We need a battery-driven spraying quadcopter for contractors who treat terraces, wet rice and small orchards, where a tractor can't go and people still walk with a knapsack. Plan on 4,000 a year. It carries 20 litres (20 kg) and puts out at least 6 litres a minute. The pilot must be able to change droplet size from the remote without changing the flow. It should fly its rows by itself, follow the ground and see obstacles ahead.

Our field charging sets are 48 V and sized for 5.7 kW in loaded hover, so work to that. One battery should give six minutes of hover at full load with a fifth of its charge left, and I want thrust of at least 1.6 times the loaded weight for gusts. With battery but no liquid it may weigh 35 kg at most, since two people lift it. With the rotors turning it has to fit a 2.5 m square pad. For transport it goes on a 1.6 m square load bed, without tools, and stands no higher than 600 mm. Tank and battery get swapped between flights by someone in wet gloves, also without tools. Our filling pumps fit the DIN 71 canister thread.

It will be put down hard on rough ground: reckon on twice the loaded weight, all on one side. It lives in sun, dust and pesticide, and gets hosed down every evening. Parts and assembly should stay under 3,500 dollars without the battery. How you make it and who supplies it is up to you.

**Design reasoning**

**What the air asks for**

I start with a mass budget: 26 kg with the battery and 20 kg of liquid, so 46 kg or 451 N at take-off. Four rotors of 996 mm sweep 3.12 m². The ideal hover power is 451^1.5 / √(2 × 1.2 × 3.12), about 3.5 kW; at 61 % overall efficiency that is 5.7 kW. Rotors of 800 mm would make a smaller aircraft but need about 7.1 kW, so they lose. With the rotor centres 594 mm each way from the middle, neighbouring discs stay 192 mm apart and the spinning span is 2 × (594 + 498) = 2,184 mm.

I expect hover near 2,050 rpm. At 2,850 rpm thrust rises by (2,850 / 2,050)², to 1.93 times the weight, or 218 N a rotor. The motor gives 11 N m for 30 s there, so hover takes about 11 / 1.93 = 5.7 N m against 7 N m rated. That allows direct drive by an 80 by 34 mm outrunner. A gearbox would permit a smaller motor but adds a wearing part in dust.

**Getting 2.2 metres on to a 1.6 metre bed**

Either the arms fold or the blades do. The pods alone span about 1.35 m, so the arms can stay rigid. Each blade turns on an 8 mm shoulder screw between two forged 7075 jaws. Blades are 458 mm long from the pivot, so two neighbours folded toward each other take 916 of the 1,130 mm or so between their hinges. The folded aircraft is under 1.4 m square. Disc springs and PTFE washers give the hinge friction, and spinning pulls the blades straight.

**Where the arms end**

Arms at 45 degrees would meet in the middle, just where the liquid must hang to keep the balance. I sweep the front pair 39 degrees and the rear pair 52 degrees from the cross axis. Their inner ends then lie between y = -181 and -25 mm, ahead of the tank's sump, with the battery behind it.

A rear arm is the worst case: 218 N acts 682 mm from the mouth of its clamp, or 149 N m. A 40 by 1.5 mm tube has a section modulus of 1,683 mm³, so it sees 88 MPa at peak and about 46 MPa in hover. In 6061-T6 the four tubes weigh 1.36 kg. The same section in carbon would save about 0.6 kg, but the cost aim settles it for aluminium, which I saw and drill.

The centre is two 2.5 mm laser-cut plates, held 50 mm apart by extruded beams. One large casting could replace them, but it needs a big tool, which works against the cost aim. Each arm root is gripped by two die-cast halves from one tool, eight castings an aircraft. Four M5 bolts hold it between the plates.

**Liquid: 20 litres out, nothing left dripping**

A fixed tank would be simpler, but it holds the aircraft on the ground during filling. Mine drops into a cradle and lifts out after a quarter turn of a latch; the battery has the same latch. The tank is HDPE, rotationally moulded, with a DIN 71 neck. Blow moulding would be quicker per piece, but at 4,000 a year I prefer the cheaper tool. Its outlet holds a ball check valve, which a post on the manifold opens as the tank seats.

Pressure nozzles tie droplet size to flow. A spinning disc separates the two: the pump sets the flow and the disc's speed sets the droplets. One 58 mm disc hangs under each rotor, in the downwash. At 16,000 rpm and 1.5 litres a minute, throwing the liquid takes 0.025 kg/s × 1,675 rad/s × 0.029² m² = 0.035 N m; the motor is rated at 0.045.

Four peristaltic pumps feed one disc each. A single diaphragm pump would need four valves and wouldn't meter each outlet. Here the liquid touches only tube and fittings, and the pinched tube shuts the line. I estimate 5 ml a turn, so 1.5 litres a minute needs 300 rpm of the gear motor's 420.

**Landing on one side**

Twice 451 N on one skid is 902 N, about 450 N each for its front leg and rear strut. The front leg is the skid tube itself, 25 by 2 mm, bent up and back into an extruded socket. Its foremost bend lies 107 mm ahead of the load and 45 mm inboard of it, so the moment is about 52 N m. Over 770 mm³ that gives 68 MPa, against a yield of about 240. A stone under the middle of the skid is worse. At the 52 kg reckoned below, all 1,020 N then bends the 566 mm between front bend and strut: 1,020 × 0.566 / 4 = 144 N m, or 187 MPa. The rear strut is moulded in glass-filled nylon and bolted into a tapped bar inside the side beam.

**Keeping spray out of 48 volts**

I could seal every board and plug separately. Instead the power board and spray board hang with their plugs inside a moulded wall between the two plates, with foam on both edges and a hatch below. The flight computer sits under a gasketed dome with a membrane vent, which its barometer needs. Every lead and hose enters by a grommet, and all boards are coated.

Each arm carries two 6 mm² wires, three thin signal wires and an 8 mm hose inside the tube. At rated torque an arm draws 42 A, behind a 60 A fuse. At peak it draws 335 / 4 = 84 A for up to 30 s, so the fuse's time curve must be shown to carry that, or a larger fuse fitted, before the first flight. The motor controllers sit in the pods and pass their heat to the cast motor mounts.

The battery has 13 cells of 18 Ah, or 866 Wh. I reckon on 335 A at peak, against 350 A for 30 s from its manager. That is at 48 V; the cells' sag raises the current, so the peak at a fifth of charge must be worked out before the first flight.

**Made and bought**

Covers, pods, pump bodies and atomizer bodies are injection moulded, with draft and near-even walls. Blades are pressed hot from carbon-fibre epoxy compound, whose short fibres fill the ribs at the root, and their eyes are reamed for the bushes. Motor bases and bells are die cast, then turned only where parts must seat or run true. Stators, magnets, 6002 bearings, gear motors, atomizer motors, radars, the satellite receiver and cells are bought.

**Order of assembly, and taking it apart**

The frame closes round the hull wall and boards first. Arms are built complete on the bench, with motor, controller, wires and hose, then slid between the plates and bolted. Skids, battery bay, pump tray and nose follow; the propellers go on last. Changing an arm is slow: tank, nose and cradle come off first, since they cover its four bolts. Its plugs are undone through the hatch or a blanking plug, its hose at the pump, and a rear arm's antenna leads at the radio. The pump tray hangs on four screws.

**Check against the brief**

- 20 litres: to be tested. I estimate 21 litres up to the filler's mouth. A tank 10 mm lower would lose about 0.1 m² × 10 mm = 1 litre and hold 20.0, so the spread in wall thickness and shrinkage would decide it.
- 6 litres a minute: to be tested; 8.4 expected at full pump speed, but by the sum above the disc motors hold 16,000 rpm only up to about 7.7.
- Droplet size apart from flow: met in principle; the droplets are to be measured.
- Rows, terrain, obstacles: receivers and both radars are fitted; to be tested in flight.
- 48 V: met, 13 × 3.7 V = 48.1 V nominal. A full charge takes 13 × 4.2 V = 54.6 V; whether the charging sets give that has to be asked of the buyer.
- 5.7 kW in loaded hover: missed. It is met only at the budgeted 46 kg. My sum of the parts comes nearer 30 kg than 26 with the battery. At 50 kg the power is about 5.7 × (50 / 46)^1.5 = 6.5 kW, so I expect to miss this until mass comes out. Since I can't name 4 kg to drop, the rotors must grow to 1,180 mm on centres 650 mm out. Longer arms and the taller motors below add about 1 kg, and the larger blades 8 × 0.16 kg × ((1,180 / 996)^3 - 1) = 0.85 kg. That gives 5.7 × (52 / 46)^1.5 × 996 / 1,180 = 5.8 kW, still a miss, so at least 0.5 kg must come out as well. The efficiency is a guess, so loaded hover power must be measured. The span of 2,480 mm still fits the pad. The blades have to be worked out and the arms recalculated, and the antenna masts must move: they stand 531 mm from the rotor axes, and the larger discs reach 590.
- Six minutes with a fifth left: 0.8 × 866 Wh gives 7.3 minutes at 5.7 kW and 6.4 at 6.5 kW. To be tested.
- Thrust 1.6 times the weight: 1.93 at 46 kg and 1.78 at 50 kg by calculation. Blades scaled up to 1,180 mm would reach only 1.78 × 996 / 1,180 = 1.50 on the motor's 11 N m, and a flatter pitch at higher speed would use up the power they save. So with the larger rotors, stators and magnets must be 42 mm high instead of 34, which adds 4 × 0.9 kg × 8 / 34 = 0.85 kg and gives 1.50 × 42 / 34 × 50 / 52 = 1.78. To be tested.
- 35 kg without liquid: met, at 26 kg budgeted and about 30 kg summed, or 32 kg with the larger rotors and motors.
- 2.5 m pad: met, 2,184 mm, or 2,480 mm with the larger rotors. 1.6 m bed: met, under 1.4 m, or under 1.55 m with them. 600 mm height: met, 552 mm.
- Swaps with gloves and no tools: met in layout; to be tried with wet gloves.
- DIN 71: met, by a bought neck with that thread.
- Hard landing: the skid tube holds by calculation, at 187 MPa against 240; its socket's seat in the plates and the nylon strut are to be tested, each with the whole 1,020 N.
- Hosing, sun, dust and pesticide: to be tested. Pesticide solvents can crack the PC and PC-ABS of pods, nose and battery under stress, so soaked samples must settle their plastic before release.
- 3,500 dollars: not costed, and open until parts and assembly are priced, which must come before the tools are ordered. Aluminium arms, the shared root casting, plate-and-extrusion frame and cheaper tank tool serve it; carbon-fibre blades, the tank's stand and the taller motors to come work against it.

Some trade-offs remain. The tank can't stand on its sump, so it is filled in the aircraft or on a stand. Set down full in the field it would tip and spill pesticide, so a broad stand comes with each tank. It is welded from galvanised steel tube, with a foot 500 mm square, and bears the tank's floor round the sump, 220 mm up and clear of the valve. The liquid's centre is then about 295 mm over the middle of the foot, so it tips only beyond about 40 degrees. I estimate a front arm's first bending mode near 19 Hz; hover is at 34 Hz, so every start passes through it. Larger rotors on longer arms lower both figures, so the gap between them has to be recalculated. Blade roots may reach 45 to 55 MPa at 2,850 rpm, so that speed is for gusts only. Glass-filled nylon bears only about 40 in fatigue, and a thrown blade can kill, so the blades are carbon-fibre epoxy, which costs more. They must still pass a fatigue test at that speed before the first flight, and the larger ones at their own top speed.

**Grounded until blades, fuses and battery are proved**

The model that follows doesn't have the larger rotors, with their longer arms and taller motors, yet. They hold up its release for the brief, as do the soaked plastic samples. The blades' fatigue test, the arms' fuses and the battery's peak current hold it up for safety. The tank's stand isn't in the model either, and must be drawn before any tank is delivered.

design.py (build123d, millimetres) builds the pieces and their assembly, and ends with product, the parts list, where each made piece names the folder of its shop programs. Its other words: bodies: what moves as one, the first standing still; joins: how the copies of a body hold; joints: a tree, each at 0 in the pose drawn; order: each copy with the way it comes from, and how far; show: about six seconds of the product at work; carries: the load of its use; yearly: how many are made in a year; spec: the ratings, loads, sizes and flows of such a product; drives: what moves each axis; tools: tool points with their payload; balances: it walks, flies, swims or balances; harnesses: wires and cables with their ends, holds and runs, cut to length. Part 1 of 5:

FILE: design.py
"""Spraying quadcopter with a 20 litre tank, four disc atomizers and a drop-in battery."""

import functools
import math

from build123d import *


def tan(angle):
    return math.tan(math.radians(angle))


def polar(radius, angle):
    return radius * math.cos(math.radians(angle)), radius * math.sin(math.radians(angle))


def both_x(points):
    """The points, then their mirror images across x = 0 in the reverse order."""
    return [*points, *((-p[0], *p[1:]) for p in reversed(points) if p[0])]


def both_y(points):
    return [*points, *((p[0], -p[1], *p[2:]) for p in reversed(points) if p[1])]


def corners(x, y, centre=(0, 0)):
    return [(centre[0] + a * x, centre[1] + b * y) for a, b in ((1, 1), (-1, 1), (-1, -1), (1, -1))]


CENTRE = [(0, 0)]
FRONT_VIEW = Plane.XZ  # sketches in (x, z); its levels are -y

# Layout: the nose points to -y, the aircraft's left is +x
ROTOR_XY = 594  # rotor centres, each way from the middle
ARM_Z = 280  # arm axes over the floor
ARM_D, ARM_WALL = 40, 1.5
FRONT_SWEEP, REAR_SWEEP = 39, 52  # arms against the x axis
WALL = 2.2  # moulded covers
DRAFT = 1.5
COVE = 1.1  # where the walls of a moulding meet inside
BOSS_D, PILOT_D, TAPPING_CLEAR = 6, 2.3, 3.2  # for tapping screws 2.9
TAP_DRILL = {3: 2.5, 4: 3.3, 5: 4.2, 6: 5}
CLINCH = {3: (4.2, 6.3, 1.5), 4: (5.4, 7.9, 2)}  # clinch nuts: hole, body, height
CLEAR = {2.5: 2.9, 3: 3.4, 4: 4.5, 5: 5.5, 6: 6.6}  # clearance holes, ISO 273

# Centre frame
PLATE_T, BEAM_W, BEAM_H, PLATE_CORNER = 2.5, 15, 50, 6
BEAM_WALL, BEAM_FLANGE = 2, 5  # the thick flanges bear the through bolts
KEEL_Z, DECK_Z = ARM_Z - BEAM_H / 2 - PLATE_T, ARM_Z + BEAM_H / 2 + PLATE_T  # outer faces of the two plates
FRAME_HALF, FRAME_REAR, BEAM_FRONT = 105, 275, 30
BEAM_X = FRAME_HALF - BEAM_W / 2
CROSS_Y, CROSS_BOLTS, CROSS_WAYS, CROSS_WAY_D = (-267.5, 135, FRAME_REAR - BEAM_W / 2), (-62, 0, 62), (-31, 31), 25
BEAM_BOLTS, BAY_BOLTS = (40, 120, 266), (158, 244)
PIN_HOLE = 5.3  # for M5 cross bolts
FRONT_ARM_L, REAR_ARM_L = 630, 760
ROOT_BLOCK, ROOT_PEG, ROOT_LUG, ROOT_WALL = (44, 35), 22, 9, 2.4  # the block between the plates: its length along the arm, and half its width
ROOT_BOLTS, ROOT_PINCH = corners(14, 27, (ROOT_PEG, 0)), both_y([(94, 30)])
ROOT_BARREL = [(23, 1), (23, 42), (26, 46), (26, 62), (31.5, 65), (31.5, 75), (30.5, 76), (30.5, 77), (31.5, 78), (31.5, 81), (24, 84), (23.5, 103), (22, 104)]  # radius, x: barrel, collar, pinch ring
ROOT_RELIEF = [(19, 45), (23.2, 48), (23.2, 64), (28.2, 67), (28.2, 79), (19, 82)]  # the bore grips the tube in the block and in the pinch ring only
ROOT_POCKET = [(3, 9), (41, 9), (41, 20), (30, 21.5), (30, 32), (14, 32), (14, 21.5), (3, 20)]  # under the plate
GROMMET_L, GROMMET_FLANGE, GROMMET_TURN, GROMMET_WAYS = 8, 2, 65, [(10.5, 0, 11), (12, 180, 8)]  # radius, angle, bore: wires, hose
PLATE_WAIST, PLATE_REAR = [(150, -168), (150, -112), (137, -100), (137, -48)], [(FRAME_HALF, 40), (FRAME_HALF, FRAME_REAR)]
TOP_FRONT, BOTTOM_FRONT = [(78, -305), (92, -276)], [(60, -400), (60, -290), (92, -276)]
TOP_WINDOWS = [corners(72, 65, (0, 48)), corners(44, 9, (0, -288))]
BOTTOM_WINDOWS = [corners(69, 64, (0, 48)), corners(38, 15, (0, -296))]
POWER_AT, POWER_HALF, STANDOFF = (0, -108), (62, 56), 8  # power board
POWER_FEED = 10, [(-10, 36), (10, 36)]  # wire holes
POWER_SCREWS = [(56, 0), (0, 50), (-56, 0), (0, -50)]

# The sealed hull: a wall between the two plates shuts in the power board, the spray board and all their plugs
HULL_WALL, HULL_DRAFT, HULL_CORNER, HULL_PARTING = 2.8, 0.55, 6, 12
HULL_FRONT, HULL_REAR, HULL_FACES = (60, -256), (74, -24), [(-36, 53), (-26, 27)]  # its faces reach so far across the end of a front and a rear arm
HULL_PORT, HULL_SCREWS = 38, both_x([(66, -228), (129, -88)])
FOAM_T, FOAM_ROOM, FOAM_W, RIM_W = 2, 1.3, 5, 2  # closed-cell gaskets: free, squeezed, wide; the rim outside them is the stop
SEALING_LID_H, BEAD_W = 3.9, 2.4
HATCH, HATCH_SCREWS = ((48, 61), (0, -157)), both_x([(59, y) for y in (-194, -154, -114)])  # half sizes and middle of the opening
BUSHINGS = {"lead": (3.8, 12), "hose": (7.9, 12), "power": (11.5, 16), "blind": (0, 36)}  # sealing grommets: bore, hole
KEEL_WAYS = {"plus": ("power", (10, -72)), "minus": ("power", (-10, -72)), "bus": ("lead", (-36, -40)), "gauge": ("lead", (36, -40)), "terrain": ("lead", (0, -242)),
             **{f"pump {n}": ("lead", (x, -242)) for n, x in enumerate((36, 18, -18, -36), 1)},
             **{f"plug {n}": ("blind", at) for n, at in enumerate(both_x([(58, -61)]), 2)},  # a finger's way to the rear arms' plugs
             **{f"hose {n}": ("hose", at) for n, at in enumerate(both_x([(94, -82), (68, -98)]), 1)}}  # through the bottom plate

# Landing gear
SKID_D, SKID_WALL, SKID_BEND, SKID_X, SKID_LEAN = 25, 2, 50, 232, 21
SKID_PATH = [(378, 0), (-275, 0), (-370, 126), (-286, 231), (-113, 231)]  # y, and height along the leaning plane
SOCKET_X = SKID_X - polar(SKID_PATH[-1][1], SKID_LEAN)[1]
SOCKET_Z = SKID_D / 2 + polar(SKID_PATH[-1][1], SKID_LEAN)[0]
SOCKET_Y, SOCKET_L, SOCKET_WALL = -140, 50, 3
SOCKET_INNER, SOCKET_NECK, SOCKET_CHEEK = -28, [(13, 22), (2, 19)], [(26, 37), (26, 60)]  # the fitting's box between the plates, its neck past the lower one and its outer face, from the tube's axis
SOCKET_BOLTS, SOCKET_PINS = both_y([(-21, 16)]), (-14, 14)
STRUT_PLAN = [(160, 312), (236, 312), (408, 94), (408, 74), (374, 1), (316, 1), (316, 30), (344, 32), (366, 84), (262, 204), (160, 250)]
STRUT_INSIDE = [(FRAME_HALF, 330), (FRAME_HALF, 248), (SKID_X - 4, 34), (SKID_X + 1, 26), (SKID_X + 1, -10)]
STRUT_OUTSIDE = [(118, 330), (249.5, 35), (249.5, -10)]
STRUT_WALL, STRUT_SEAT, STRUT_WELL, STRUT_RIBS = 4.2, 4, 14, (80, 122, 164, 206)
SKID_CORE_D, SKID_CORE_Y = 20.7, (322, 366.5)  # keeps the foot's bolts from crushing the tube
SOCKET_BORE, SOCKET_CORNER = SKID_D + 0.3, 1.5
STRUT_Y, NUT_BAR = 204, (66, 10, 35)  # the tapped bar in the side beam spreads the strut's pull over the whole web
STRUT_BOLTS, FOOT_BOLTS = corners(22, 12, (STRUT_Y, ARM_Z)), [(330, SKID_D / 2), (360, SKID_D / 2)]

# Antenna masts on the rear arms
MAST_X, MAST_H, MAST_D, MAST_L, MAST_LUG = -531, 43, 39, 44, 4
MAST_BOLTS, AERIAL_SCREWS = [(0, 29), (0, -29)], [(0, 10), (0, -10)]
COAX_WAY, COAX_D, COAX_TUNNEL = 11, 1.8, 3  # the antenna's lead leaves by a tunnel along the tube, which stays unpierced

# Nose
NOSE_TIP, NOSE_CORNER, NOSE_FLANK = (83, -497), (169, -404), (171, -280)  # plan of the black band
NOSE_WALL = 2.5
NOSE_FLOOR = ((-497, 242), (-372, 238))
NOSE_BILGE = ((169, -404, 278), (132, -404, 240), (172, -350, 277))
NOSE_CHIN = ((83, -497, 300), (169, -404, 300), (150, -404, 240))
NOSE_REAR = [(-372, 225), (-372, 255), (-338, 312), (-343, 335), (-290, 372), (-287, 450)]  # the open end, in (y, z)
NOSE_FACE_Y, NOSE_BROW_Z = -478, 324  # the wall behind the radar window
NOSE_SCOOP, NOSE_SCOOP_Y = [(96, 304), (158, 304), (158, 328), (118, 328)], -413
NOSE_GUIDE = [(61.5, 240), (63.1, 240), (63.1, 256.9), (55, 256.9), (55, 255.3), (61.5, 255.3)]  # hooks over the bottom plate
HOOD_FOOT, HOOD_SLOPE = (0, -495, 333), 24
HOOD_PLANE = Plane(HOOD_FOOT).rotated((HOOD_SLOPE, 0, 0))
HOOD_ROWS = [(-6, 119, -7, 80, 3), (46, 116, 4, 84, 15), (110, 109, 10, 82, 21), (170, 99, 10, 78, 17), (236, 85, 5, 72, 8)]  # y, half width, edge height, crease, its height
HOOD_PLAN = [(80, 0), (128, 61), (128, 228), (47, 228), (45, 212)]
HOOD_SCREWS = [(84, 55), (62, 195), (-62, 195), (-84, 55)]
HOOD_GATE_X = 64  # a flat for the gate on the rear edge
CHEEK_POINTS = [(117, -453, 353), (165, -402, 344), (166, -282, 388), (153, -277, 398), (140, -252, 415), (88, -287, 432)]
CHEEK_SKIRT, CHEEK_CROWN, CHEEK_SEAM = 6, 5, 3
CHEEK_SCREWS = [(52, -32), (160, -45)]
FIN_PLAN, FIN_THICK = [(-396, 266), (-382, 254), (-372, 256), (-339, 311), (-364, 311)], 10
FIN_SCREWS = [(-370, 285), (-359, 302)]
RADAR_Z, RADAR_HALF_H = 283, 40
WINDOW_PLAN, WINDOW_CORNER = both_x([(58, -RADAR_HALF_H), (78, -17), (75, 24), (60, RADAR_HALF_H)]), 16
WINDOW_DEPTH, WINDOW_CROWN, WINDOW_LEAN = 25, 480, 14  # how far it stands out, radius of its face, lean of its sides
WINDOW_SCREWS, NOSE_SCREWS = (62, 12), both_x([(83, 275)])  # the window is screwed from inside; the nose to the tray, beside it

# Tank
TANK_WALL, TANK_ROUND = 3, 7
TANK_FLOOR, TANK_DECK, TANK_RIDGE, TANK_REAR = 317, 489, 527, 125
TANK_PLAN = [(87, -270), (118, -216), (179, -153), (179, 78), (134, TANK_REAR)]
TANK_BROW = ((-270, 451), (-140, TANK_RIDGE))
TANK_WING_TOP, TANK_WING_UNDER = ((117, 488), (178, 461)), ((179, 368), (106, TANK_FLOOR))
TANK_FRONT_UNDER = ((-262, 368), (-228, TANK_FLOOR))
TANK_CORNER_UNDER = ((178, -153, 368), (118, -216, 368), (106, -148, TANK_FLOOR))
TANK_RIDGE_SIDE = ((119, -216, 484), (79, -140, TANK_RIDGE), (79, 10, TANK_RIDGE))
TANK_RIDGE_REAR = ((10, TANK_RIDGE), (28, TANK_DECK))
TANK_CHIN = [((0, -270, 412), (1, -270, 412), (0, -260, 402)), ((87, -270, 418), (118, -216, 418), (78, -265, 408)), ((0, 0, 392), (1, 0, 392), (0, 1, 392))]
TANK_NOTCH, TANK_NOTCH_Z = [(30, -275), (14, -246)], 442  # finger recess in the brow
TANK_GROOVE = [(135, 398), (110, 399), (110, 415), (135, 430)]  # for the latch
TANK_GRIP, TANK_GRIP_Y = [(132, 320), (178, 320), (178, 366.6), (160.5, 355.5), (159, 375), (137, 375)], (-104, 72)  # a channel for the fingers behind the lower edge of each wing
CREST_HALF, CREST_TOP, CREST_Y = 34, 552, (-56, 3)
CREST_RECESS, CREST_RECESS_DEPTH = corners(12, 4.5, (0, 539)), 3
TANK_PANEL, TANK_PANEL_H = corners(56, 60, (0, -55)), 2  # the low step that the crest stands on
SUMP_HALF, SUMP_Y, SUMP_Z = 67, (-12, 108), 166
FILLER_AT, FILLER_D, FILLER_H, FILLER_HOLE = (-34, 74), 70, 36, 64  # canister thread DIN 71; its mouth is over the 20 litre level
VENT_AT, VENT_HOLE = (66, -3), 8
OUTLET_AT, OUTLET_HOLE, OUTLET_FLANGE = (0, 60), 30, 42
NECK_D, NECK_BORE, NECK_L = 33.25, 25, 14  # pipe thread G1
GAUGE_AT, GAUGE_SIZE, GAUGE_SCREWS, GAUGE_PAD = (0, 16), (46, 26, 12), [(18, 0), (-18, 0)], (20, 11)  # it sounds the liquid upward through the sump's floor
LID_D, LID_H = 80, 18  # filler cap
CRADLE_GAP, CRADLE_WALL, CRADLE_RIM = 2, 2.5, 328
CRADLE_COLLAR_Z = 290
CRADLE_RIBS = [(0.9, 131, (78, -19)), (0.9, 72, (26, -100)), *((78, 0.9, (0, y)) for y in (-145, -90, -35))]  # half sizes and middle; they stand on the top plate
CRADLE_FEET = both_x([(78, -112), (82, 90)])
SHOULDER_TOP = ((122, -214, 411), (181, -156, 370), (160, -262, 394))
SHOULDER_BEVEL = ((150, -280, 394), (170, -200, 384), (184, -205, 358))
SHOULDER_FALL = ((-158, 372), (-118, CRADLE_RIM))
SHOULDER_PLAN, SHOULDER_LEAN, SHOULDER_ROUND = [(155, -350), (187, -205), (183, -150), (150, -116)], 4, 8
COWL_GAP, COWL_EDGE = 6, [(-350, CRADLE_RIM), (-300, 372), (-294, 450)]  # the shoulders run on into the nose's open end, and close it

# Pod: about the rotor axis at the arm's height, with x outward along the arm
POD_TOP, POD_BOTTOM, POD_R, POD_WALL = 29, -48, 55, 2
POD_PROFILE = [(48, POD_TOP), (54, 23), (POD_R, 0), (54.3, -20), (37, -39), (23, POD_BOTTOM)]
POD_NECK = [(-79, 24.5, 23.5, 23.5), (-65, 31, 26.5, 26.5), (-26, 47, 28, 32)]  # x, half width, height above and below
POD_SCREWS = both_y([(26, 36), (-22, 40)])
POD_DRAINS, POD_DRAIN_D = [polar(26, a) for a in (60, 180, 300)], 3  # weep holes; the bell's fan draws its air through the gap under its own rim
POD_PAD_Y, POD_PAD_X, POD_PAD_H = 56, (-22, 17), 12  # the flat pad on each flank
POD_DECK_SCREWS = [(0, 39), (0, -39)]
POD_MOUTH_X, POD_MOUTH_H, POD_MOUTH_LEAN = 22, 11, 4  # the opening under the cap
CAP_ROWS = [(19, 55, 19), (42, 52, 18.3), (73, 37, 13)]  # x, half width, half height
LENS_HALF, LENS_Z = (27, 4), -3
MOUNT_Z, MOUNT_R, MOUNT_NOSE, MOUNT_LEAN = (21, 24), 34.4, 46.6, 1.4  # the motor's seat
MOUNT_WEB, MOUNT_WEB_EDGE = 3.6, [(-20, 0), (2, 10), (11, 20.5)]  # the webs beside the controller, and their lower edge in (x, z)
SADDLE_X, SADDLE_WALL, CLAMP_GAP, CLAMP_PLAY = (-62, -26), 3.2, 0.4, 0.05
STRAP_SCREWS = corners(8, 25, (-45.5, 0))
STRAP_BOSS, SADDLE_BOSS = 7, 10
PEG_X, PEG_D = -45, 6  # keeps the pod upright on its tube
ESC_X, ESC_HALF, ESC_Z, BOARD_T = (-22, 48), 30, 14.6, 1.6
ESC_SCREWS = [(-17, 0), (35, 23), (35, -23)]
HEAT_PAD = corners(11.5, 16.5, (34.5, 0))
PHASE_Y, PHASE_PITCH, PHASE_ROOM = 26, 7, (11.5, 3.9)  # motor leads and half their slot
ESC_FEED, ESC_PHASES = (3.6, [(-6, 11.5), (-6, -11.5)]), (3.6, [(k * PHASE_PITCH, -PHASE_Y) for k in (1, 0, -1)])  # wire holes

# Lift motor
BELL_D, BELL_Z, HUB_SEAT_Z, HUB_SEAT_D = 94.6, (31.5, 89), 90, 44
BELL_LID, FAN_Z = 2.5, 80
VENTS, VENT_W, VENT_Z, VENT_R = 36, 4.4, 81, 43.6
SHAFT_D, JOURNAL_PRESS, SHAFT_PRESS, SPIGOT_D, SPIGOT_H = 15, 0.01, 0.04, 20, 4  # the journal is k6
RELIEF_D, RELIEF_W = 14.4, 2.5  # run-out for the grinding wheel under the shaft's head
BEARING_D, BEARING_W, BEARING_Z = 32, 9, (27, 67)  # 6002
BELL_HUB_Z, SHAFT_END = BEARING_Z[1] + BEARING_W, BEARING_Z[0] + 0.5  # the shaft ends short, so its screw clamps both inner rings and the sleeve to the bell
INNER_SPACER, SPACER_L = (15.2, 19.6), BEARING_Z[1] - BEARING_Z[0] - BEARING_W
PRELOAD_H = 1.2  # the wave washer under the lower outer ring, which slides in its seat
BASE_R, BASE_FOOT, BASE_TOP = 32, 3.5, 78
MOTOR_SCREWS = [polar(25, a) for a in range(45, 360, 90)]
STATOR_BORE, STATOR_D, STATOR_Z, AIR_GAP, YOKE_D = 38, 80, (38, 72), 0.5, 90
HUB_SCREWS = [polar(16, a) for a in range(30, 360, 60)]
STOCK = 0.5  # left on castings for turning
BLIND_THREAD = (13, 17)  # tapped and drilled depth in shafts and posts

# Propeller
PIVOT_R, PIVOT_D, ROOT_R, ROOT_T = 40, 8, 16, 12
BUSH_D, BUSH_PRESS, PIVOT_PLAY = 12, 0.02, 0.03  # the bolt's ground shoulder passes both jaws and the bush
HUB_T, CLAMP_T, SLIP_T = 9, 6, 1  # the lower and the upper jaw, PTFE washers
HUB_PLAN, CLAMP_PLAN, HUB_CORNER = [(12, 26), (30, 16), (48, 14), (55, 6)], [(11, 24), (28, 15), (48, 13), (68, 6)], 5  # a quarter of each
HUB_TOWER_D, HUB_PAD_D, CLAMP_TIP = 41, 20, (50, 3)  # the upper jaw thins from this radius to its tips
HEAD_WELL, SPOT_FACE = (14, 5.5), 8  # for the blade bolts and the hub's screws
FORGE_DRAFT, FORGE_STOCK = 5, 1
SHIM_T, HINGE_SPRINGS, HINGE_SPRING_H = 0.5, 3, 2.5  # disc springs in series, 3.15 free and 1.8 flat, press with 290 N for 0.35 N m of friction
HUB_GAP = ROOT_T + 2 * SLIP_T + SHIM_T + HINGE_SPRING_H
PIVOT_L = 25  # the blade bolt's shoulder
CLAMP_SEAT = PIVOT_L - (HUB_T - HEAD_WELL[1]) - HUB_GAP
BLADE_Z = HUB_SEAT_Z + HUB_T + SLIP_T + ROOT_T / 2
BLADE_ROWS = [(0, 15, 30, 0, 11.4, 0, 1), (17, 15, 31, 0, 11.4, 0, 1), (36, 16.5, 44, 10, 9.8, 2.4, 0.6), (58, 20, 68, 20, 7.4, 5.8, 0.1), (85, 24, 80, 21, 6.6, 9, 0),
              (160, 25, 76, 17.5, 6.2, 14, 0), (250, 22, 64, 14, 4.6, 18, 0), (330, 18, 53, 12, 3.6, 20, 0), (405, 14, 42, 10, 2.8, 20.5, 0),
              (458, 9, 32, 9, 2.2, 20, 0)]  # from the pivot, leading edge ahead, chord, pitch angle, thickness, rise, share of the shank's oval in the section
SHANK_SKIN, EYE_GROOVE = 5, 3  # the root is cored out from below, between ribs that run lengthwise
SHANK_POCKETS = [[(11.5, 6), (66, 6), (62, 12), (11.5, 10.6)], corners(34, 2.3, (44, -0.3)), [(11.5, -6.6), (74, -6.6), (58, -21), (36, -19), (20, -11.8), (11.5, -11)]]
BLADE_FOLD = (-110, 115)  # until the shank meets the hub's tower
ROTOR_POSE = [41, 130, 62, 157]
BLADE_POSE = [(-12, 6), (7, 0), (12, -6), (13, -2)]

# Atomizer
STEM_D, STEM_FLANGE, STEM_CONE, STEM_END, STEM_WALL, STEM_FLOOR = 35, 47, 12, -102, 1.8, 3.4
SEAL_SEAT, STEM_LID_T = 1.2, 3  # the room for an O-ring of 1.5
STEM_TOP = POD_BOTTOM + POD_WALL + SEAL_SEAT  # the lid lands on the stem alone, and holds the bowl through an O-ring
FEED_AT, FEED_D, FEED_TOP, ELBOW_Z, ELBOW_L = (13.4, 0), 3.8, -24, -10, 18  # the channel in the stem's wall
FEED_THREAD, FEED_DRILLED, FEED_GLAND = 9, 13, 7.2  # depths of the M6 thread and its hole, diameter of the seal's seat
CHIMNEY_D, CHIMNEY_TOP, LEAD_SEAL_L = 11, -34, 6  # the motor's lead leaves here, well above the weep holes
STEM_COLUMNS = (55, 140, 220, 305)  # a screw stands on each side of the feed's seal
STEM_SCREWS = [polar(FEED_AT[0], a) for a in STEM_COLUMNS]
SPIN_MOTOR_D, SPIN_MOTOR_L, SPIN_SHAFT, SPIN_FLAT = 19, 52, 4, 1.5
SPIN_SCREWS = [(0, 7.2), (0, -7.2)]
DISC_D, DISC_Z, DISC_T, VANE_H, VANES, DISC_HUB = 58, -111, 1.5, 2, 18, 5.5

# Pumps and manifold
POST_D, POST_L = 12, 92.5
POSTS = both_x([(75, -160), (80, 15)])
PUMP_Z = KEEL_Z - POST_L - PLATE_T  # underside of the pump tray
PUMPS = [(x, -110) for x in (96, 32, -32, -96)]  # in the order of the arms that they feed
PUMP_TRAY_PLAN = [(86, -170), (120, -134), (120, -86), (90, -70), (90, 30), (62, 90), (27, 90), (27, 34)]
PUMP_TRAY_WINDOWS = [corners(70, 40, (0, -42)), corners(56, 10, (0, -149))]
TIE_AT = (-60, 15)  # the battery leads are tied down between two holes
GEAR_MOTOR_D, GEAR_MOTOR_L, GEAR_PILOT, PUMP_SHAFT, PUMP_SHAFT_L, PUMP_FLAT = 36, 70, 16, 8, 27, 3
GEAR_SCREWS = [polar(14, a) for a in range(45, 360, 90)]
TRACK_R, PUMP_WALL, PUMP_H, PORT_Y, TUBE_Z = 26, 2.5, 31.4, 30, 17.6
TUBE_BORE, TUBE_D, FITTING_L = 8, 11.2, 14
TUBE_R = TRACK_R - TUBE_D / 2 - 0.2
PUMP_SCREWS = [(0, PORT_Y - 2), polar(TRACK_R + 3.6, 230), polar(TRACK_R + 3.6, 310)]
ROLLER_D, ROLLER_L, ROLLER_PIN, ROLLER_PIN_L, CARRIER_D, CARRIER_T, CARRIER_H = 14, 17.6, 4, 24, 43, 4, 13
ROLLERS = [polar(16.5, a) for a in (0, 120, 240)]  # with their play they leave 2.6 for the tube's two walls of 1.6
MANIFOLD_HALF, MANIFOLD_H, MANIFOLD_SCREWS, SPIGOT_L = (86, 15), 16, [(45, 20), (-45, 20), (45, -22), (-45, -22)], 16
BUFFER = (15, 30)  # the manifold floats on four of these, and follows the tank's outlet by 3 each way
MANIFOLD_Z = PUMP_Z - BUFFER[1]
SPIGOT_BORE, SPIGOT_WALL_X, SPIGOT_Z = 4.2, 81.5, -9.6
PROBE_D, PROBE_H, PROBE_BORE, PROBE_GROOVE, PROBE_SEAL_Z = 16.8, 16.8, 9, (14.1, 2.7), 11.7  # for an O-ring 14 x 2
VALVE_D, VALVE_BORE, VALVE_L, VALVE_SEAT, BALL_D, BALL_LIFT, STRAINER_D, STRAINER_H = 20, 16.6, 35.5, 9, 14, 4, 23.2, 24
VALVE_SKIRT, VALVE_COLLAR, GASKET_T, UNION_H = 24.6, (30, 3), 2, 17  # the skirt shields the ball and the sealing bore when the tank is set down
SEAT_Z = -NECK_L - 0.8 * GASKET_T - VALVE_COLLAR[1]  # below the sump's floor
SPRING_D, SPRING_WIRE = 8, 0.6

# Battery
BATTERY_AT, BATTERY_HALF, BATTERY_Z, BATTERY_DRAFT = (0, 201), (84, 54), (185, 386), 0.6
BATTERY_LID_H, BATTERY_EAR, BATTERY_SCREWS, BUTTON_AT, BUTTON_D = 14, 95, corners(89.5, 40), (-72, 32), 12
BATTERY_FOOT = 2  # two ribs keep the plug's screws off the ground
CASE_FLOOR = BATTERY_Z[0] + BATTERY_FOOT + WALL
LID_GASKET, LID_GASKET_T, LID_REBATE = (-1.2, 2), 3, 2  # its outer and inner edge, from the case's outline inward
CELLS, CELL_SIZE, CELL_X, CELL_FOAM = 13, (132, 92, 13.8), 10, 1.5  # they lie flat; the foam under each and the pad on top leave 8 % for swelling
TAB_Y, TAB_SIZE = 32, (11, 16, 0.6)  # the tabs pass slots in the manager's board, and are soldered on its open face before the stack goes in
BMS_X, BMS_HALF, BMS_TOP = (-76, -63, -61), 46, 387  # its parts, and the two faces of its board
PLUG_AT, PLUG_HALF, PLUG_FLANGE, PLUG_GASKET_T = (-67.5, 0), (7, 22), (11.2, 36), 1.5
PLUG_SCREWS = both_y([(PLUG_AT[0], 30)])
PLUG_PINS = [(9, [(0, 14)]), (8, [(0, -14)]), (1.5, [(0, 3.5), (0, 0), (0, -3.5)])]  # power, and CAN with its ground
TERMINAL_X, TERMINAL_Z = 10, -15  # two M6 threads in the socket's underside, each in a pocket of its own
BAY_GAP, BAY_WALL, BAY_EAR = 0.6, 2.2, 2.5
HANDLE_PITCH, HANDLE_H, HANDLE_D = 128, 60, 12
PAD_HALF, PAD_T, SIDE_PAD, SIDE_PAD_Z = (45, 40), 12, (30, 170, 6), 296

# Latches: one for the battery and one for the tank, each with a stop and a detent at shut and open
LATCH_POST, LATCH_L, LATCH_W, LATCH_H, LATCH_GAP, LATCH_TURN = (25, 10), 23, 16, 11.8, 0.2, -90
DETENT_R, DETENT_BALL, DETENT_GROOVE, DETENT_BORE = 7, 5, 3.4, (5.2, 22)  # radius, ball, width of the grooves, the spring's hole
DETENT_SPRING_D, DETENT_WIRE = 4.9, 0.8
STOP_AT, STOP_PIN, STOP_OUT = (-6.5, 0), (3, 8), 2.5  # a like pin under the post keeps it from turning

# Avionics
TRAY_T, TRAY_HALF, TRAY_REAR, TRAY_LIP, TRAY_FOOT_Z = 2, 77, -257, 15, 260
TRAY_LIP_Y = (-440, TRAY_REAR)
TRAY_SCREWS = [(62, -296), (-62, -296)]
TRAY_EAR, TRAY_WAYS, RADIO_WAY = (88, 9), both_x([(48, -384)]), (-20, -326)  # reach and half height of the ears for the nose; the flight computer's two leads; the radio's lead
DOME, DOME_SCREWS, DOME_H = ((58, 35), (0, -404)), corners(69, 24, (0, -404)), (40, 58)  # the flight computer's sealed cover: opening, screws, height in front and behind
MEMBRANE_HOLE, MEMBRANE_D, MEMBRANE_T, CASE_PORT = 12, 20, 0.3, 3  # the barometer reads the outside air through a vent in the tray and a port in the computer's case
COMPUTER_AT, COMPUTER_HALF, COMPUTER_H, COMPUTER_TAIL, COMPUTER_SCREWS, DAMPER = (0, -410), (36, 24), 7.7, 12, corners(31, 19), (10, 15)
BUFFER_THREAD = 4  # the screws stop 0.5 to 1 short of it
RADIO_AT, RADIO_SIZE, RADIO_SCREWS = (0, -326), (84, 44, 18), corners(36, 12)
RADAR_SIZE, RADAR_SCREWS, RADAR_WAY = (100, 52, 16), corners(42, 14), 16
TERRAIN_AT, TERRAIN_SIZE, TERRAIN_SCREWS = (0, -342), (64, 50, 14), [(24, 0), (-24, 0)]
SPRAY_AT, SPRAY_HALF, SPRAY_SCREWS = (0, -212), (50, 30), corners(45, 25)

# Standard parts
CAP_HEAD = {2.5: (4.5, 2.5, 2), 3: (5.5, 3, 2.5), 4: (7, 4, 3), 5: (8.5, 5, 4), 6: (10, 6, 5)}  # ISO 4762: head, its height, key
BUTTON_HEAD = {3: (5.7, 1.65, 2), 4: (7.6, 2.2, 2.5), 5: (9.5, 2.75, 3), 6: (10.5, 3.3, 4)}  # ISO 7380
LOCK_NUT = {3: (5.5, 2.4, 4), 4: (7, 3.2, 5), 5: (8, 4.7, 6.2), 6: (10, 5.2, 7)}  # ISO 10511: across flats, hexagon, overall
WASHER = {2.5: (2.7, 6, 0.5), 5: (5.3, 10, 1), 6: (6.4, 12, 1.6)}  # ISO 7089
SHOULDER_SCREW = {6: (5, 9.5, 10, 4.5, 3), 8: (6, 9, 13, 5.5, 4)}  # thread, its length, head, its height, key

# Free lengths of wires and hoses from hold to hold
FREE = {"front feed": 37, "rear feed": 60, "front bus": 90, "rear bus": 110, "front arm": 605, "rear arm": 735, "pole": 80, "node": 70, "phase": 21, "stem": 9.8, "atomizer": 120,
        "front riser": 162, "rear riser": 187, "front hull": 145, "rear hull": 105, "front hose": 670, "rear hose": 805, "suction": 102, "front pump": 185, "rear pump": 165, "pump plug": 78,
        "RTK antenna mast": 124, "Radio antenna mast": 133, "RTK antenna root": 136, "Radio antenna root": 141, "coax deck": 123, "coax front": 150, "coax plug": 46,
        "battery rear": 119, "battery front": 60, "battery pole": 44, "plus": 104, "minus": 92, "battery lug": 63, "bus rear": 195, "bus keel": 70, "bus seal": 115, "bus plug": 48, "gauge": 150, "gauge plug": 48,
        "spray link": 70, "flight link": 130, "flight tray": 150, "dome plug": 88, "radio link": 105, "radar plug": 60, "radar tray": 125, "forward radar": 120, "terrain plug": 39, "terrain radar": 95, "button": 160}
LEAD_D = 3.9  # the jacketed leads that pass the grommets

UP = (Align.CENTER, Align.CENTER, Align.MIN)


def outline(points, radius=0, inset=0, on=Plane.XY):
    """A polygon, moved in by inset, with rounded corners."""
    area = sum(a[0] * b[1] - a[1] * b[0] for a, b in zip(points, [*points[1:], points[0]]))
    ring = [Vector(*p) for p in (points if area > 0 else points[::-1])]
    inward = [(b - a).normalized().rotate(Axis.Z, 90) for a, b in zip(ring, ring[1:] + ring[:1])]
    moved = [p + (m + n) * (inset / (1 + m.dot(n))) for p, m, n in zip(ring, inward[-1:] + inward[:-1], inward)]
    with BuildSketch(on) as sketch:
        Polygon(*[(p.X, p.Y) for p in moved], align=None)
        if radius > 0:
            fillet(sketch.vertices(), radius)
    return sketch.sketch


def prism(points, start, end, radius=0, draft=0, inset=0, on=Plane.XY, mode=Mode.ADD):
    """Feature: a polygon drawn from one level to another, narrowing by its draft."""
    first = outline(points, radius, inset, on.offset(start))
    if not draft:
        return extrude(first, amount=end - start, dir=on.z_dir, mode=mode)
    lean = abs(end - start) * tan(draft)
    last = outline(points, max(radius - lean, 0.4) if radius else 0, inset + lean, on.offset(end))
    return loft([first.face(), last.face()], ruled=True, mode=mode)


def rounds(places, d, start, end, draft=0, on=Plane.XY, mode=Mode.ADD):
    """Feature: round bosses of diameter d at start, narrowing toward end by their draft."""
    height, turn = abs(end - start), (0 if end > start else 180, 0, 0)
    with Locations(*[on.location * Location((x, y, start), turn) for x, y in places]):
        if draft:
            Cone(d / 2, d / 2 - height * tan(draft), height, align=UP, mode=mode)
        else:
            Cylinder(d / 2, height, align=UP, mode=mode)


def holes(places, d, start, end, draft=0, on=Plane.XY):
    rounds(places, d, start, end, draft, on, Mode.SUBTRACT)


def pilots(places, start, end):
    """Feature: cored holes for tapping screws."""
    holes(places, PILOT_D, start, end, 0.6)


def turned(profile, radius=0, on=Plane.XY, mode=Mode.ADD):
    """Feature: a profile of (radius, height) revolved about the plane's normal."""
    section = outline(profile, radius, on=Plane(on.origin, on.x_dir, -on.y_dir))
    revolve(section.faces(), Axis(on.origin, on.z_dir), mode=mode)


def block(x, y, z, mode=Mode.ADD):
    """Feature: a box between two values on each axis."""
    with Locations((sum(x) / 2, sum(y) / 2, sum(z) / 2)):
        Box(abs(x[1] - x[0]), abs(y[1] - y[0]), abs(z[1] - z[0]), mode=mode)


def eased(body, radius, pick):
    """The body with the picked ones of its sharp outer edges rounded; as a moulding's room it leaves round inside corners."""
    sharp = []
    for edge in filter(pick, body.edges()):
        middle = edge @ 0.5
        normals = [face.normal_at(middle) for face in body.faces() if edge in face.edges()]
        if len(normals) == 2 and normals[0].get_angle(normals[1]) > 40 and not body.is_inside(middle + (normals[0] - normals[1]) * 0.1):
            sharp.append(edge)
    return body.fillet(radius, sharp)


def level(z):
    return (0, 0, z), (1, 0, z), (0, 1, z)


def upright(a, b):
    """The facet that stands on a line of the plan."""
    return (*a, 0), (*b, 0), (*a, 1)


def leaning(a, b, z, angle):
    """The facet through a line of the plan at that height, which leans outward by the angle."""
    a, b = Vector(*a, z), Vector(*b, z)
    return a, b, a + Vector(0, 0, 100).rotate(Axis((0, 0, 0), b - a), angle)


def across(a, b):
    """The facet that runs across the aircraft through a line of (y, z)."""
    return (0, *a), (0, *b), (1, *a)


def along(a, b):
    """The facet that runs along the aircraft through a line of (x, z)."""
    return (a[0], 0, a[1]), (b[0], 0, b[1]), (a[0], 1, a[1])


def hewn(facets, inside, inset=0, radius=0):
    """A block cut by flat facets and their mirror images, each through three points, with its creases rounded."""
    with BuildPart() as part:
        with Locations(inside):
            Box(1000, 1000, 1000)
        for facet in facets:
            for side in (1, -1):
                a, b, c = (Vector(side * x, y, z) for x, y, z in facet)
                normal = (b - a).cross(c - a).normalized()
                normal *= math.copysign(1, normal.dot(a - Vector(inside)))
                if side > 0 or abs(normal.X) > 1e-6:
                    split(bisect_by=Plane(a, z_dir=normal).offset(-inset - radius), keep=Keep.BOTTOM)
        if radius:
            offset(amount=radius, kind=Kind.ARC)
    return part.part


def other_hand(piece, about=Plane.YZ):
    with BuildPart() as part:
        add(piece)
        mirror(about=about, mode=Mode.REPLACE)
    return part.part


def arm_places():
    """The four pods' frames: front left, rear left, rear right, front right."""
    turns = (-FRONT_SWEEP, REAR_SWEEP, 180 - REAR_SWEEP, 180 + FRONT_SWEEP)
    return [Location((x * ROTOR_XY, y * ROTOR_XY, ARM_Z), (0, 0, turn)) for (x, y), turn in zip(((1, -1), (1, 1), (-1, 1), (-1, -1)), turns)]


def root_places():
    """The frames at the inner ends of the arm tubes."""
    return [pod * Pos(SADDLE_X[1] - length, 0) for pod, length in zip(arm_places(), (FRONT_ARM_L, REAR_ARM_L, REAR_ARM_L, FRONT_ARM_L))]


def point(place, *at):
    return [round(v, 3) for v in (place * Pos(*at)).position]


def frame_bolts():
    """Plan places of the bolts through both plates: root clamps, side beams, cross members, battery bay, leg sockets."""
    return {"root": [point(root, *p)[:2] for root in root_places() for p in ROOT_BOLTS],
            "beam": both_x([(BEAM_X, y) for y in BEAM_BOLTS]),
            "cross": [(x, y) for y in CROSS_Y for x in CROSS_BOLTS],
            "bay": both_x([(BEAM_X, y) for y in BAY_BOLTS]),
            "leg": both_x(shifted(SOCKET_BOLTS, (SOCKET_X, SOCKET_Y)))}


def latch_places():
    """The tops of the latches' posts, which stand on the middle cross member's outer bolts."""
    return {f"{load} latch": Location((x, CROSS_Y[1], DECK_Z + POST_L), (0, 0, turn)) for load, x, turn in (("battery", CROSS_BOLTS[2], 0), ("tank", CROSS_BOLTS[0], 180))}


def shifted(places, by):
    return [(x + by[0], y + by[1]) for x, y in places]


def opening(half, at):
    return corners(*half, at)


def plate_layout(top):
    """Outline, windows and holes by diameter of the top or the bottom plate; it ends with the root clamps' blocks."""
    through = [p for places in frame_bolts().values() for p in places]
    bay = corners(BATTERY_HALF[0] + 4, BATTERY_HALF[1] + 4, BATTERY_AT)
    front, rear = ([point(root, ROOT_BLOCK[0] - 1, side * ROOT_BLOCK[1])[:2] for side in (-1, 1)] for root in root_places()[:2])
    flank = [*front, *PLATE_WAIST, *rear, *PLATE_REAR]
    if top:
        dowels = [point(post, *STOP_AT)[:2] for post in latch_places().values()]
        boards = shifted(POWER_SCREWS, POWER_AT) + shifted(SPRAY_SCREWS, SPRAY_AT)
        return both_x(TOP_FRONT + flank), [bay, *TOP_WINDOWS], [(CLEAR[5], through), (STOP_PIN[0] + 0.1, dowels), (CLINCH[4][0], CRADLE_FEET + TRAY_SCREWS), (CLINCH[3][0], boards)]
    ways = [(hole, [at for its, at in KEEL_WAYS.values() if its == kind]) for kind, (_, hole) in BUSHINGS.items()]
    drilled = [(CLEAR[5], through + POSTS), (CLINCH[3][0], HATCH_SCREWS), (CLEAR[3], shifted(TERRAIN_SCREWS, TERRAIN_AT) + HULL_SCREWS), *ways]
    return both_x(BOTTOM_FRONT + flank), [bay, opening(*HATCH), *BOTTOM_WINDOWS], drilled


def flat_plate(plan, windows, drilled):
    with BuildPart() as part:
        prism(plan, 0, PLATE_T, PLATE_CORNER)
        for window in windows:
            prism(window, 0, PLATE_T, PLATE_CORNER, mode=Mode.SUBTRACT)
        for d, places in drilled:
            holes(places, d, 0, PLATE_T)
    return part.part


def make_top_plate():
    return flat_plate(*plate_layout(True))


def make_bottom_plate():
    return flat_plate(*plate_layout(False))


def box_section(start, end):
    """Feature: the frame's box section along x."""
    prism(corners(BEAM_W / 2, BEAM_H / 2), start, end, on=Plane.YZ)
    prism(corners(BEAM_W / 2 - BEAM_WALL, BEAM_H / 2 - BEAM_FLANGE), start, end, on=Plane.YZ, mode=Mode.SUBTRACT)


def make_side_beam():
    """Along x, with the strut's seat toward -y."""
    with BuildPart() as part:
        box_section(BEAM_FRONT, FRAME_REAR)
        holes([(y, 0) for y in BEAM_BOLTS + BAY_BOLTS], CLEAR[5], -BEAM_H, BEAM_H)
        holes(shifted(STRUT_BOLTS, (0, -ARM_Z)), CLEAR[6], 0, BEAM_W, on=FRONT_VIEW)
    return part.part


def make_nut_bar():
    with BuildPart() as part:
        Box(*NUT_BAR)
        holes(shifted(STRUT_BOLTS, (-STRUT_Y, -ARM_Z)), 6, -BEAM_W, BEAM_W, on=FRONT_VIEW)
    return part.part


def make_cross_member():
    with BuildPart() as part:
        box_section(BEAM_W - FRAME_HALF, FRAME_HALF - BEAM_W)
        holes([(x, 0) for x in CROSS_BOLTS], CLEAR[5], -BEAM_H, BEAM_H)
        holes([(x, 0) for x in CROSS_WAYS], CROSS_WAY_D, -BEAM_W, BEAM_W, on=FRONT_VIEW)
    return part.part


def make_root_clamp():
    """The upper half; the lower one is the same casting turned over. Both are shut on the arm before their block slides between the plates; their pegs set it upright."""
    (length, half), top = ROOT_BLOCK, BEAM_H / 2
    with BuildPart() as pockets:
        prism(ROOT_POCKET, top, CLAMP_GAP + ROOT_WALL, 2, 2)
        mirror(about=Plane.XZ)
        holes(CENTRE, ARM_D + 2 * ROOT_WALL + 0.4, 0, length, on=Plane.YZ)
    with BuildPart() as part:
        prism(both_y([(0, half), (length, half)]), 0, top, PLATE_CORNER, DRAFT)
        turned([(0, ROOT_BARREL[0][1]), *ROOT_BARREL, (0, ROOT_BARREL[-1][1] + 1)], on=Plane.YZ)
        for x, y in ROOT_PINCH:
            prism(corners(8.5, 9, (x, y - math.copysign(2.5, y))), 0, ROOT_LUG, 5, 2)
        add(pockets.part, mode=Mode.SUBTRACT)
        turned(ROOT_RELIEF, on=Plane.YZ, mode=Mode.SUBTRACT)
        open_trough()
        holes(ROOT_BOLTS, CLEAR[5], 0, top, -1.2)
        arm_peg(ROOT_PEG)
        holes(ROOT_PINCH, CLEAR[5], 0, ROOT_LUG, -2)
    return part.part


def hull_plan():
    faces = [point(root, -GROMMET_FLANGE, y)[:2] for root, ends in zip(root_places(), HULL_FACES) for y in ends]
    return both_x([HULL_FRONT, *faces, HULL_REAR])


def hull_ports():
    """Each hole in the hull's wall: its plane on the outer face, looking out, and its diameter; z = 0 is the bottom plate's upper face."""
    z = BEAM_H / 2
    arms = [(Plane((*point(root, -GROMMET_FLANGE, 0)[:2], z), z_dir=root.x_axis.direction), HULL_PORT) for root in root_places()]
    return arms + [(Plane((x, HULL_FRONT[1], z), z_dir=(0, -1, 0)), BUSHINGS["lead"][1]) for x in CROSS_WAYS]


def make_hull_wall(drilled=True):
    """It stands on its four bosses; each edge presses a gasket against a plate."""
    with BuildPart() as part:
        for end in (FOAM_ROOM, BEAM_H - FOAM_ROOM):
            prism(hull_plan(), HULL_PARTING, end, HULL_CORNER, HULL_DRAFT)
        rounds(HULL_SCREWS, BOSS_D + 0.4, HULL_PARTING, 0, 1)
        for x, y in HULL_SCREWS:
            prism(corners(3, 1, (x - math.copysign(4.5, x), y)), HULL_PARTING, FOAM_T + 0.5, draft=1)
        for end in (FOAM_ROOM, BEAM_H - FOAM_ROOM):
            prism(hull_plan(), HULL_PARTING, end, HULL_CORNER - HULL_WALL, -HULL_DRAFT, HULL_WALL, mode=Mode.SUBTRACT)
        pilots(HULL_SCREWS, 0, HULL_PARTING - 2)
        for plane, d in hull_ports() if drilled else ():
            holes(CENTRE, d, 1, -HULL_WALL - 1, on=plane)
    return part.part


def gasket_edges(name):
    """Plan, corner radius and inset of a foam gasket's outer and inner edge."""
    if name == "hull":
        return [(hull_plan(), HULL_CORNER - inset, inset) for inset in ((HULL_WALL - FOAM_W) / 2, (HULL_WALL + FOAM_W) / 2)]
    return [(opening(*{"hatch": HATCH, "dome": DOME}[name]), PLATE_CORNER - inset, inset) for inset in (-FOAM_W, 0)]


def foam_gasket(name):
    with BuildPart() as part:
        for (plan, radius, inset), mode in zip(gasket_edges(name), (Mode.ADD, Mode.SUBTRACT)):
            prism(plan, 0, FOAM_T, radius, inset=inset, mode=mode)
    return part.part


def make_hull_gasket():
    return foam_gasket("hull")


def make_hatch_gasket():
    return foam_gasket("hatch")


def make_dome_gasket():
    return foam_gasket("dome")


def sealing_lid(plan, screws):
    """Feature: a lid over an opening at z = 0; a bead presses into the gasket, and the rim and ears land outside it and set its squeeze."""
    rebate = FOAM_W + 0.3
    prism(plan, 0, SEALING_LID_H, PLATE_CORNER + rebate + RIM_W, DRAFT, -rebate - RIM_W)
    for x, y in screws:
        prism(corners(7, 4.5, (x - math.copysign(2.5, x), y)), 0, SEALING_LID_H, 4, DRAFT)
    for start, reach, mode in ((0, rebate, Mode.SUBTRACT), (FOAM_ROOM, (FOAM_W + BEAD_W) / 2, Mode.ADD), (FOAM_ROOM, (FOAM_W - BEAD_W) / 2, Mode.SUBTRACT)):
        prism(plan, start, FOAM_T, PLATE_CORNER + reach, inset=-reach, mode=mode)
    holes(screws, CLEAR[3], 0, SEALING_LID_H, -1)


def make_hatch():
    """Drawn upside down; its ribs reach into the plate's opening."""
    (half_x, _), _ = HATCH
    with BuildPart() as part:
        sealing_lid(opening(*HATCH), HATCH_SCREWS)
        for _, y in HATCH_SCREWS[:3]:
            prism(corners(half_x - 2, 0.7, (0, y)), FOAM_T, -PLATE_T, draft=1)
    return part.part


def dome_body(inset=0):
    (_, half_y), (_, y) = DOME
    (low, high), front = DOME_H, y - half_y - WALL
    with BuildPart() as part:
        prism(opening(*DOME), FOAM_ROOM + 1 - inset, high - inset, PLATE_CORNER + WALL - inset, 1, inset - WALL)
        split(bisect_by=Plane((0, front, low)).rotated((HOOD_SLOPE, 0, 0)).offset(-inset), keep=Keep.BOTTOM)
        fillet(part.edges().filter_by(Axis.X).group_by(Axis.Z)[-1].sort_by(Axis.Y)[0], 20 - inset)
        fillet([edge for edge in part.edges() if edge.bounding_box().min.Z > low / 2 and not (abs(edge.center().X) < 1 and abs(edge.center().Y - y) < half_y / 2)], 4 - inset)
    return part.part

def make_computer_dome():
    with BuildPart() as part:
        sealing_lid(opening(*DOME), DOME_SCREWS)
        add(dome_body())
        brim = part.faces().filter_by(Axis.Z).filter_by_position(Axis.Z, SEALING_LID_H - 0.1, SEALING_LID_H + 0.1)[0]
        fillet(brim.inner_wires().sort_by(SortBy.LENGTH)[-1].edges(), COVE)
        add(dome_body(WALL), mode=Mode.SUBTRACT)
    return part.part


def bushing(kind, panel):
    """A grommet about the middle of its panel, with a lip on each face; its waist is squeezed in the hole."""
    bore, hole = BUSHINGS[kind]
    lip, waist = hole / 2 + 1.3, hole / 2 + min(0.5, (hole - bore) / 12)
    with BuildPart() as part:
        turned(both_y([(bore / 2, panel / 2 + 1.8), (hole / 2, panel / 2 + 1.8), (lip, panel / 2 + 0.6), (lip, panel / 2), (waist, panel / 2)]))
    return part.part


def arm_tube(length):
    """Along x from its inner end."""
    rotor = length - SADDLE_X[1]
    with BuildPart() as part:
        rounds(CENTRE, ARM_D, 0, length, on=Plane.YZ)
        holes(CENTRE, ARM_D - 2 * ARM_WALL, 0, length, on=Plane.YZ)
        holes([(ROOT_PEG, 0)], PEG_D, -ARM_D, ARM_D)
        holes([(rotor + PEG_X, 0)], PEG_D, 0, -ARM_D)
    return part.part


def make_front_arm():
    return arm_tube(FRONT_ARM_L)


def make_rear_arm():
    return arm_tube(REAR_ARM_L)


def make_arm_grommet():
    """It plugs the tube above z = 0 and the hull's port below its flange; wires and hose pass its two sleeves, and the wires are potted in theirs with neutral-cure silicone."""
    bore, port, tip = ARM_D / 2 - ARM_WALL, HULL_PORT / 2, -GROMMET_FLANGE - 5
    with BuildPart() as room:
        rounds(CENTRE, 2 * bore - 4, GROMMET_L, 0, 2)
        for radius, angle, width in GROMMET_WAYS:
            prism(corners(10 + width / 2, width / 2, (radius + 10, 0)), GROMMET_L, 0, width / 2 + 1.5, -2, -1.6, Plane.XY.rotated((0, 0, angle)), Mode.SUBTRACT)
    with BuildPart() as part:
        turned([(0, -GROMMET_FLANGE), (port - 2, -GROMMET_FLANGE), (port - 1.8, tip), (port - 0.6, tip), (port + 0.3, tip + 2), (port + 0.35, -GROMMET_FLANGE), (port + 2, -GROMMET_FLANGE), (port + 2, 0),
                (bore + 0.35, 0), (bore + 0.25, GROMMET_L - 1), (bore - 0.6, GROMMET_L), (0, GROMMET_L)])
        add(room.part, mode=Mode.SUBTRACT)
        for radius, angle, width in GROMMET_WAYS:
            holes([polar(radius, angle)], width - 0.1, -GROMMET_FLANGE, GROMMET_L, -0.6)
    return part.part


def skid_holes(side):
    """Centres of the bolt holes in a skid as it lies flat, and their direction, which is level in the aircraft."""
    places = [(y, 0, 0) for y, _ in FOOT_BOLTS] + [(SOCKET_Y + y, SKID_PATH[-1][1], 0) for y in SOCKET_PINS]
    return places, Vector(0, 0, 1).rotate(Axis.X, side * SKID_LEAN)


def skid(side):
    places, way = skid_holes(side)
    with BuildPart() as part:
        with BuildLine():
            FilletPolyline(SKID_PATH, radius=SKID_BEND)
        with BuildSketch(Plane.YZ.offset(SKID_PATH[0][0])):
            Circle(SKID_D / 2)
            Circle(SKID_D / 2 - SKID_WALL, mode=Mode.SUBTRACT)
        sweep()
        for at in places:
            holes(CENTRE, PIN_HOLE, -SKID_D, SKID_D, on=Plane(at, z_dir=way))
    return part.part


def make_left_skid():
    return skid(1)


def make_right_skid():
    return skid(-1)


def make_skid_core():
    with BuildPart() as part:
        rounds(CENTRE, SKID_CORE_D, -SKID_CORE_Y[0], -SKID_CORE_Y[1], on=FRONT_VIEW)
        holes([(y, 0) for y, _ in FOOT_BOLTS], CLEAR[5], -SKID_D, SKID_D, on=Plane.YZ)
    return part.part


def socket_section():
    """The leg socket's extruded outline about the tube's axis, and its two cells."""
    low, half, ((neck_x, neck_z), (edge, _)), ((out, foot), (_, brow)) = KEEL_Z + PLATE_T - SOCKET_Z, SKID_D / 2 + SOCKET_WALL, SOCKET_NECK, SOCKET_CHEEK
    top, wall, flange, web = low + BEAM_H, 2.5, 4, -4
    outer = [(6.5, -half), (half, -6.5), (half, 6.5), (neck_x, neck_z), *SOCKET_CHEEK, (out + brow - top, top), (SOCKET_INNER, top), (SOCKET_INNER, low), (edge, low), SOCKET_NECK[1],
             (-6.5, half), (-half, 6.5), (-half, -6.5), (-6.5, -half)]
    inner = [(SOCKET_INNER + wall, low + flange), (web, low + flange), (web, top - flange), (SOCKET_INNER + wall, top - flange)]
    cheek = [(web + wall, low + flange), (edge + 3, low + flange), (edge + 3, half + 1), (neck_x - 3, half + 1), (neck_x - 3, neck_z + 1), (out - wall, foot + 1), (out - wall, brow - 1),
             (out + brow - top, top - flange), (web + wall, top - flange)]
    return outer, [inner, cheek]


def make_leg_socket():
    outer, cells = socket_section()
    with BuildPart() as part:
        prism(outer, -SOCKET_L / 2, SOCKET_L / 2, SOCKET_CORNER, on=FRONT_VIEW)
        for cell in cells:
            prism(cell, -SOCKET_L, SOCKET_L, SOCKET_CORNER, on=FRONT_VIEW, mode=Mode.SUBTRACT)
        holes(CENTRE, SOCKET_BORE, -SOCKET_L, SOCKET_L, on=FRONT_VIEW)
        holes(SOCKET_BOLTS, CLEAR[5], KEEL_Z - SOCKET_Z, DECK_Z - SOCKET_Z)
        holes([(y, 0) for y in SOCKET_PINS], PIN_HOLE, -SKID_D, SKID_D, on=Plane.YZ)
    return part.part


def strut_side(outside_inset=0, inside_inset=0):
    """The strut's thickness as seen from the front."""
    return [*((x + inside_inset, z) for x, z in STRUT_INSIDE), *((x - outside_inset, z) for x, z in reversed(STRUT_OUTSIDE))]


@functools.cache
def make_left_strut():
    far = STRUT_OUTSIDE[-1][0] + 1
    (x0, z0), (x1, z1) = STRUT_INSIDE[1:3]
    with BuildPart() as room:
        prism(STRUT_PLAN, FRAME_HALF - 2, far, 3.5, 0.6, STRUT_WALL, Plane.YZ)
        prism(strut_side(STRUT_WALL + 0.3, -2), -100, -450, on=FRONT_VIEW, mode=Mode.INTERSECT)
        floors = room.faces().filter_by(lambda face: face.normal_at().X > 0.5).edges()
        add(eased(room.part, 1.8, lambda edge: edge in floors), mode=Mode.REPLACE)
        for z in STRUT_RIBS:
            prism(corners(200, 1, (300, z)), x0 + (x1 - x0) * (z - z0) / (z1 - z0) - 4, far, draft=-0.6, on=Plane.YZ, mode=Mode.SUBTRACT)
        holes(STRUT_BOLTS, STRUT_WELL + 6, FRAME_HALF - 3, far, -1, Plane.YZ)
        holes(FOOT_BOLTS, 11, SKID_X - 3, far, -1, Plane.YZ)
    with BuildPart() as part:
        prism(STRUT_PLAN, FRAME_HALF - 2, far, 6.5, 0.6, on=Plane.YZ)
        prism(strut_side(), -100, -450, on=FRONT_VIEW, mode=Mode.INTERSECT)
        add(room.part, mode=Mode.SUBTRACT)
        holes([(SKID_X, SKID_D / 2)], SKID_D + 0.05, -200, -450, on=FRONT_VIEW)
        holes(STRUT_BOLTS, STRUT_WELL, FRAME_HALF + STRUT_SEAT, far, -1, Plane.YZ)
        holes(STRUT_BOLTS, CLEAR[6], FRAME_HALF, far, on=Plane.YZ)
        holes(FOOT_BOLTS, CLEAR[5], SKID_X, far, on=Plane.YZ)
    return part.part


def make_right_strut():
    return other_hand(make_left_strut())


def make_mast_half():
    crown = ARM_D / 2 + COAX_TUNNEL - 0.6
    with BuildPart() as part:
        trough(-MAST_L / 2, MAST_L / 2)
        rounds(CENTRE, MAST_D, 0, MAST_H, 3.5)
        fillet(part.edges().group_by(Axis.Z)[-1], 1.5)
        prism(corners(8, MAST_BOLTS[0][1] + 6), 0, MAST_LUG, 6, 2)
        prism(both_y([(0.7 - MAST_L / 2, COAX_TUNNEL / 2 + WALL), (0, COAX_TUNNEL / 2 + WALL)]), ARM_D / 2, crown + WALL, 1, 2)
        open_trough()
        holes(CENTRE, MAST_D - 5, 0, MAST_H - 2.5, 3.5)
        prism(both_y([(-MAST_L, COAX_TUNNEL / 2), (0, COAX_TUNNEL / 2)]), ARM_D / 2 - 1, crown, draft=2, mode=Mode.SUBTRACT)
        holes(CENTRE, COAX_WAY, MAST_H - 3, MAST_H)
        holes(AERIAL_SCREWS, CLEAR[3], MAST_H - 3, MAST_H)
        holes(MAST_BOLTS, CLEAR[4], 0, MAST_LUG)
    return part.part


def aerial(profile):
    with BuildPart() as part:
        turned([(0, -2), (3, -2), (3, 0), *profile])
        holes(AERIAL_SCREWS, 3, 0, 7)
    return part.part


def make_rtk_antenna():
    return aerial([(19, 0), (23, 3), (23, 13), (16, 18), (15, 57), (13, 59), (0, 59)])


def make_radio_antenna():
    return aerial([(14, 0), (13, 8), (10, 12), (9, 74), (7, 77), (0, 77)])


@functools.cache
def nose_body(inset=0):
    """The black nose as a solid that runs on past its open end."""
    deck = tuple(tuple(HOOD_PLANE.from_local_coords(p)) for p in level(0))
    flank = tuple(tuple(cheek_plane().from_local_coords(p)) for p in level(0))
    facets = [deck, flank, upright((0, NOSE_TIP[1]), NOSE_TIP), upright(NOSE_TIP, NOSE_CORNER), upright(NOSE_CORNER, NOSE_FLANK),
              across(*NOSE_FLOOR), NOSE_BILGE, NOSE_CHIN, upright((0, -260), (1, -260))]
    with BuildPart() as part:
        add(hewn(facets, (0, -400, 300), inset, 3.5 - inset))
        prism([(42.4, 213), (43.4, 241), (-43.4, 241), (-42.4, 213)], -4, 10 - inset, 3.5 - inset, 4, inset, HOOD_PLANE)  # status panel in the hood's notch
        recess = [(NOSE_FACE_Y, 200), (NOSE_FACE_Y, NOSE_BROW_Z), (NOSE_FACE_Y - 40, NOSE_BROW_Z + 1), (NOSE_FACE_Y - 40, 200)]
        prism(recess, -150, 150, inset=-inset, on=Plane.YZ, mode=Mode.SUBTRACT)
        for side in (1, -1):
            prism([(side * x, z) for x, z in NOSE_SCOOP], -NOSE_SCOOP_Y - inset, 500, 2 + inset, -1, -inset, FRONT_VIEW, Mode.SUBTRACT)
    return part.part


def cheek_plane():
    """The seat of the left cheek: x runs up the seam beside the hood."""
    front, outer, rear = (Vector(CHEEK_POINTS[k]) for k in (0, 1, -1))
    return Plane(front, rear - front, (outer - front).cross(rear - front)).offset(-CHEEK_SKIRT)
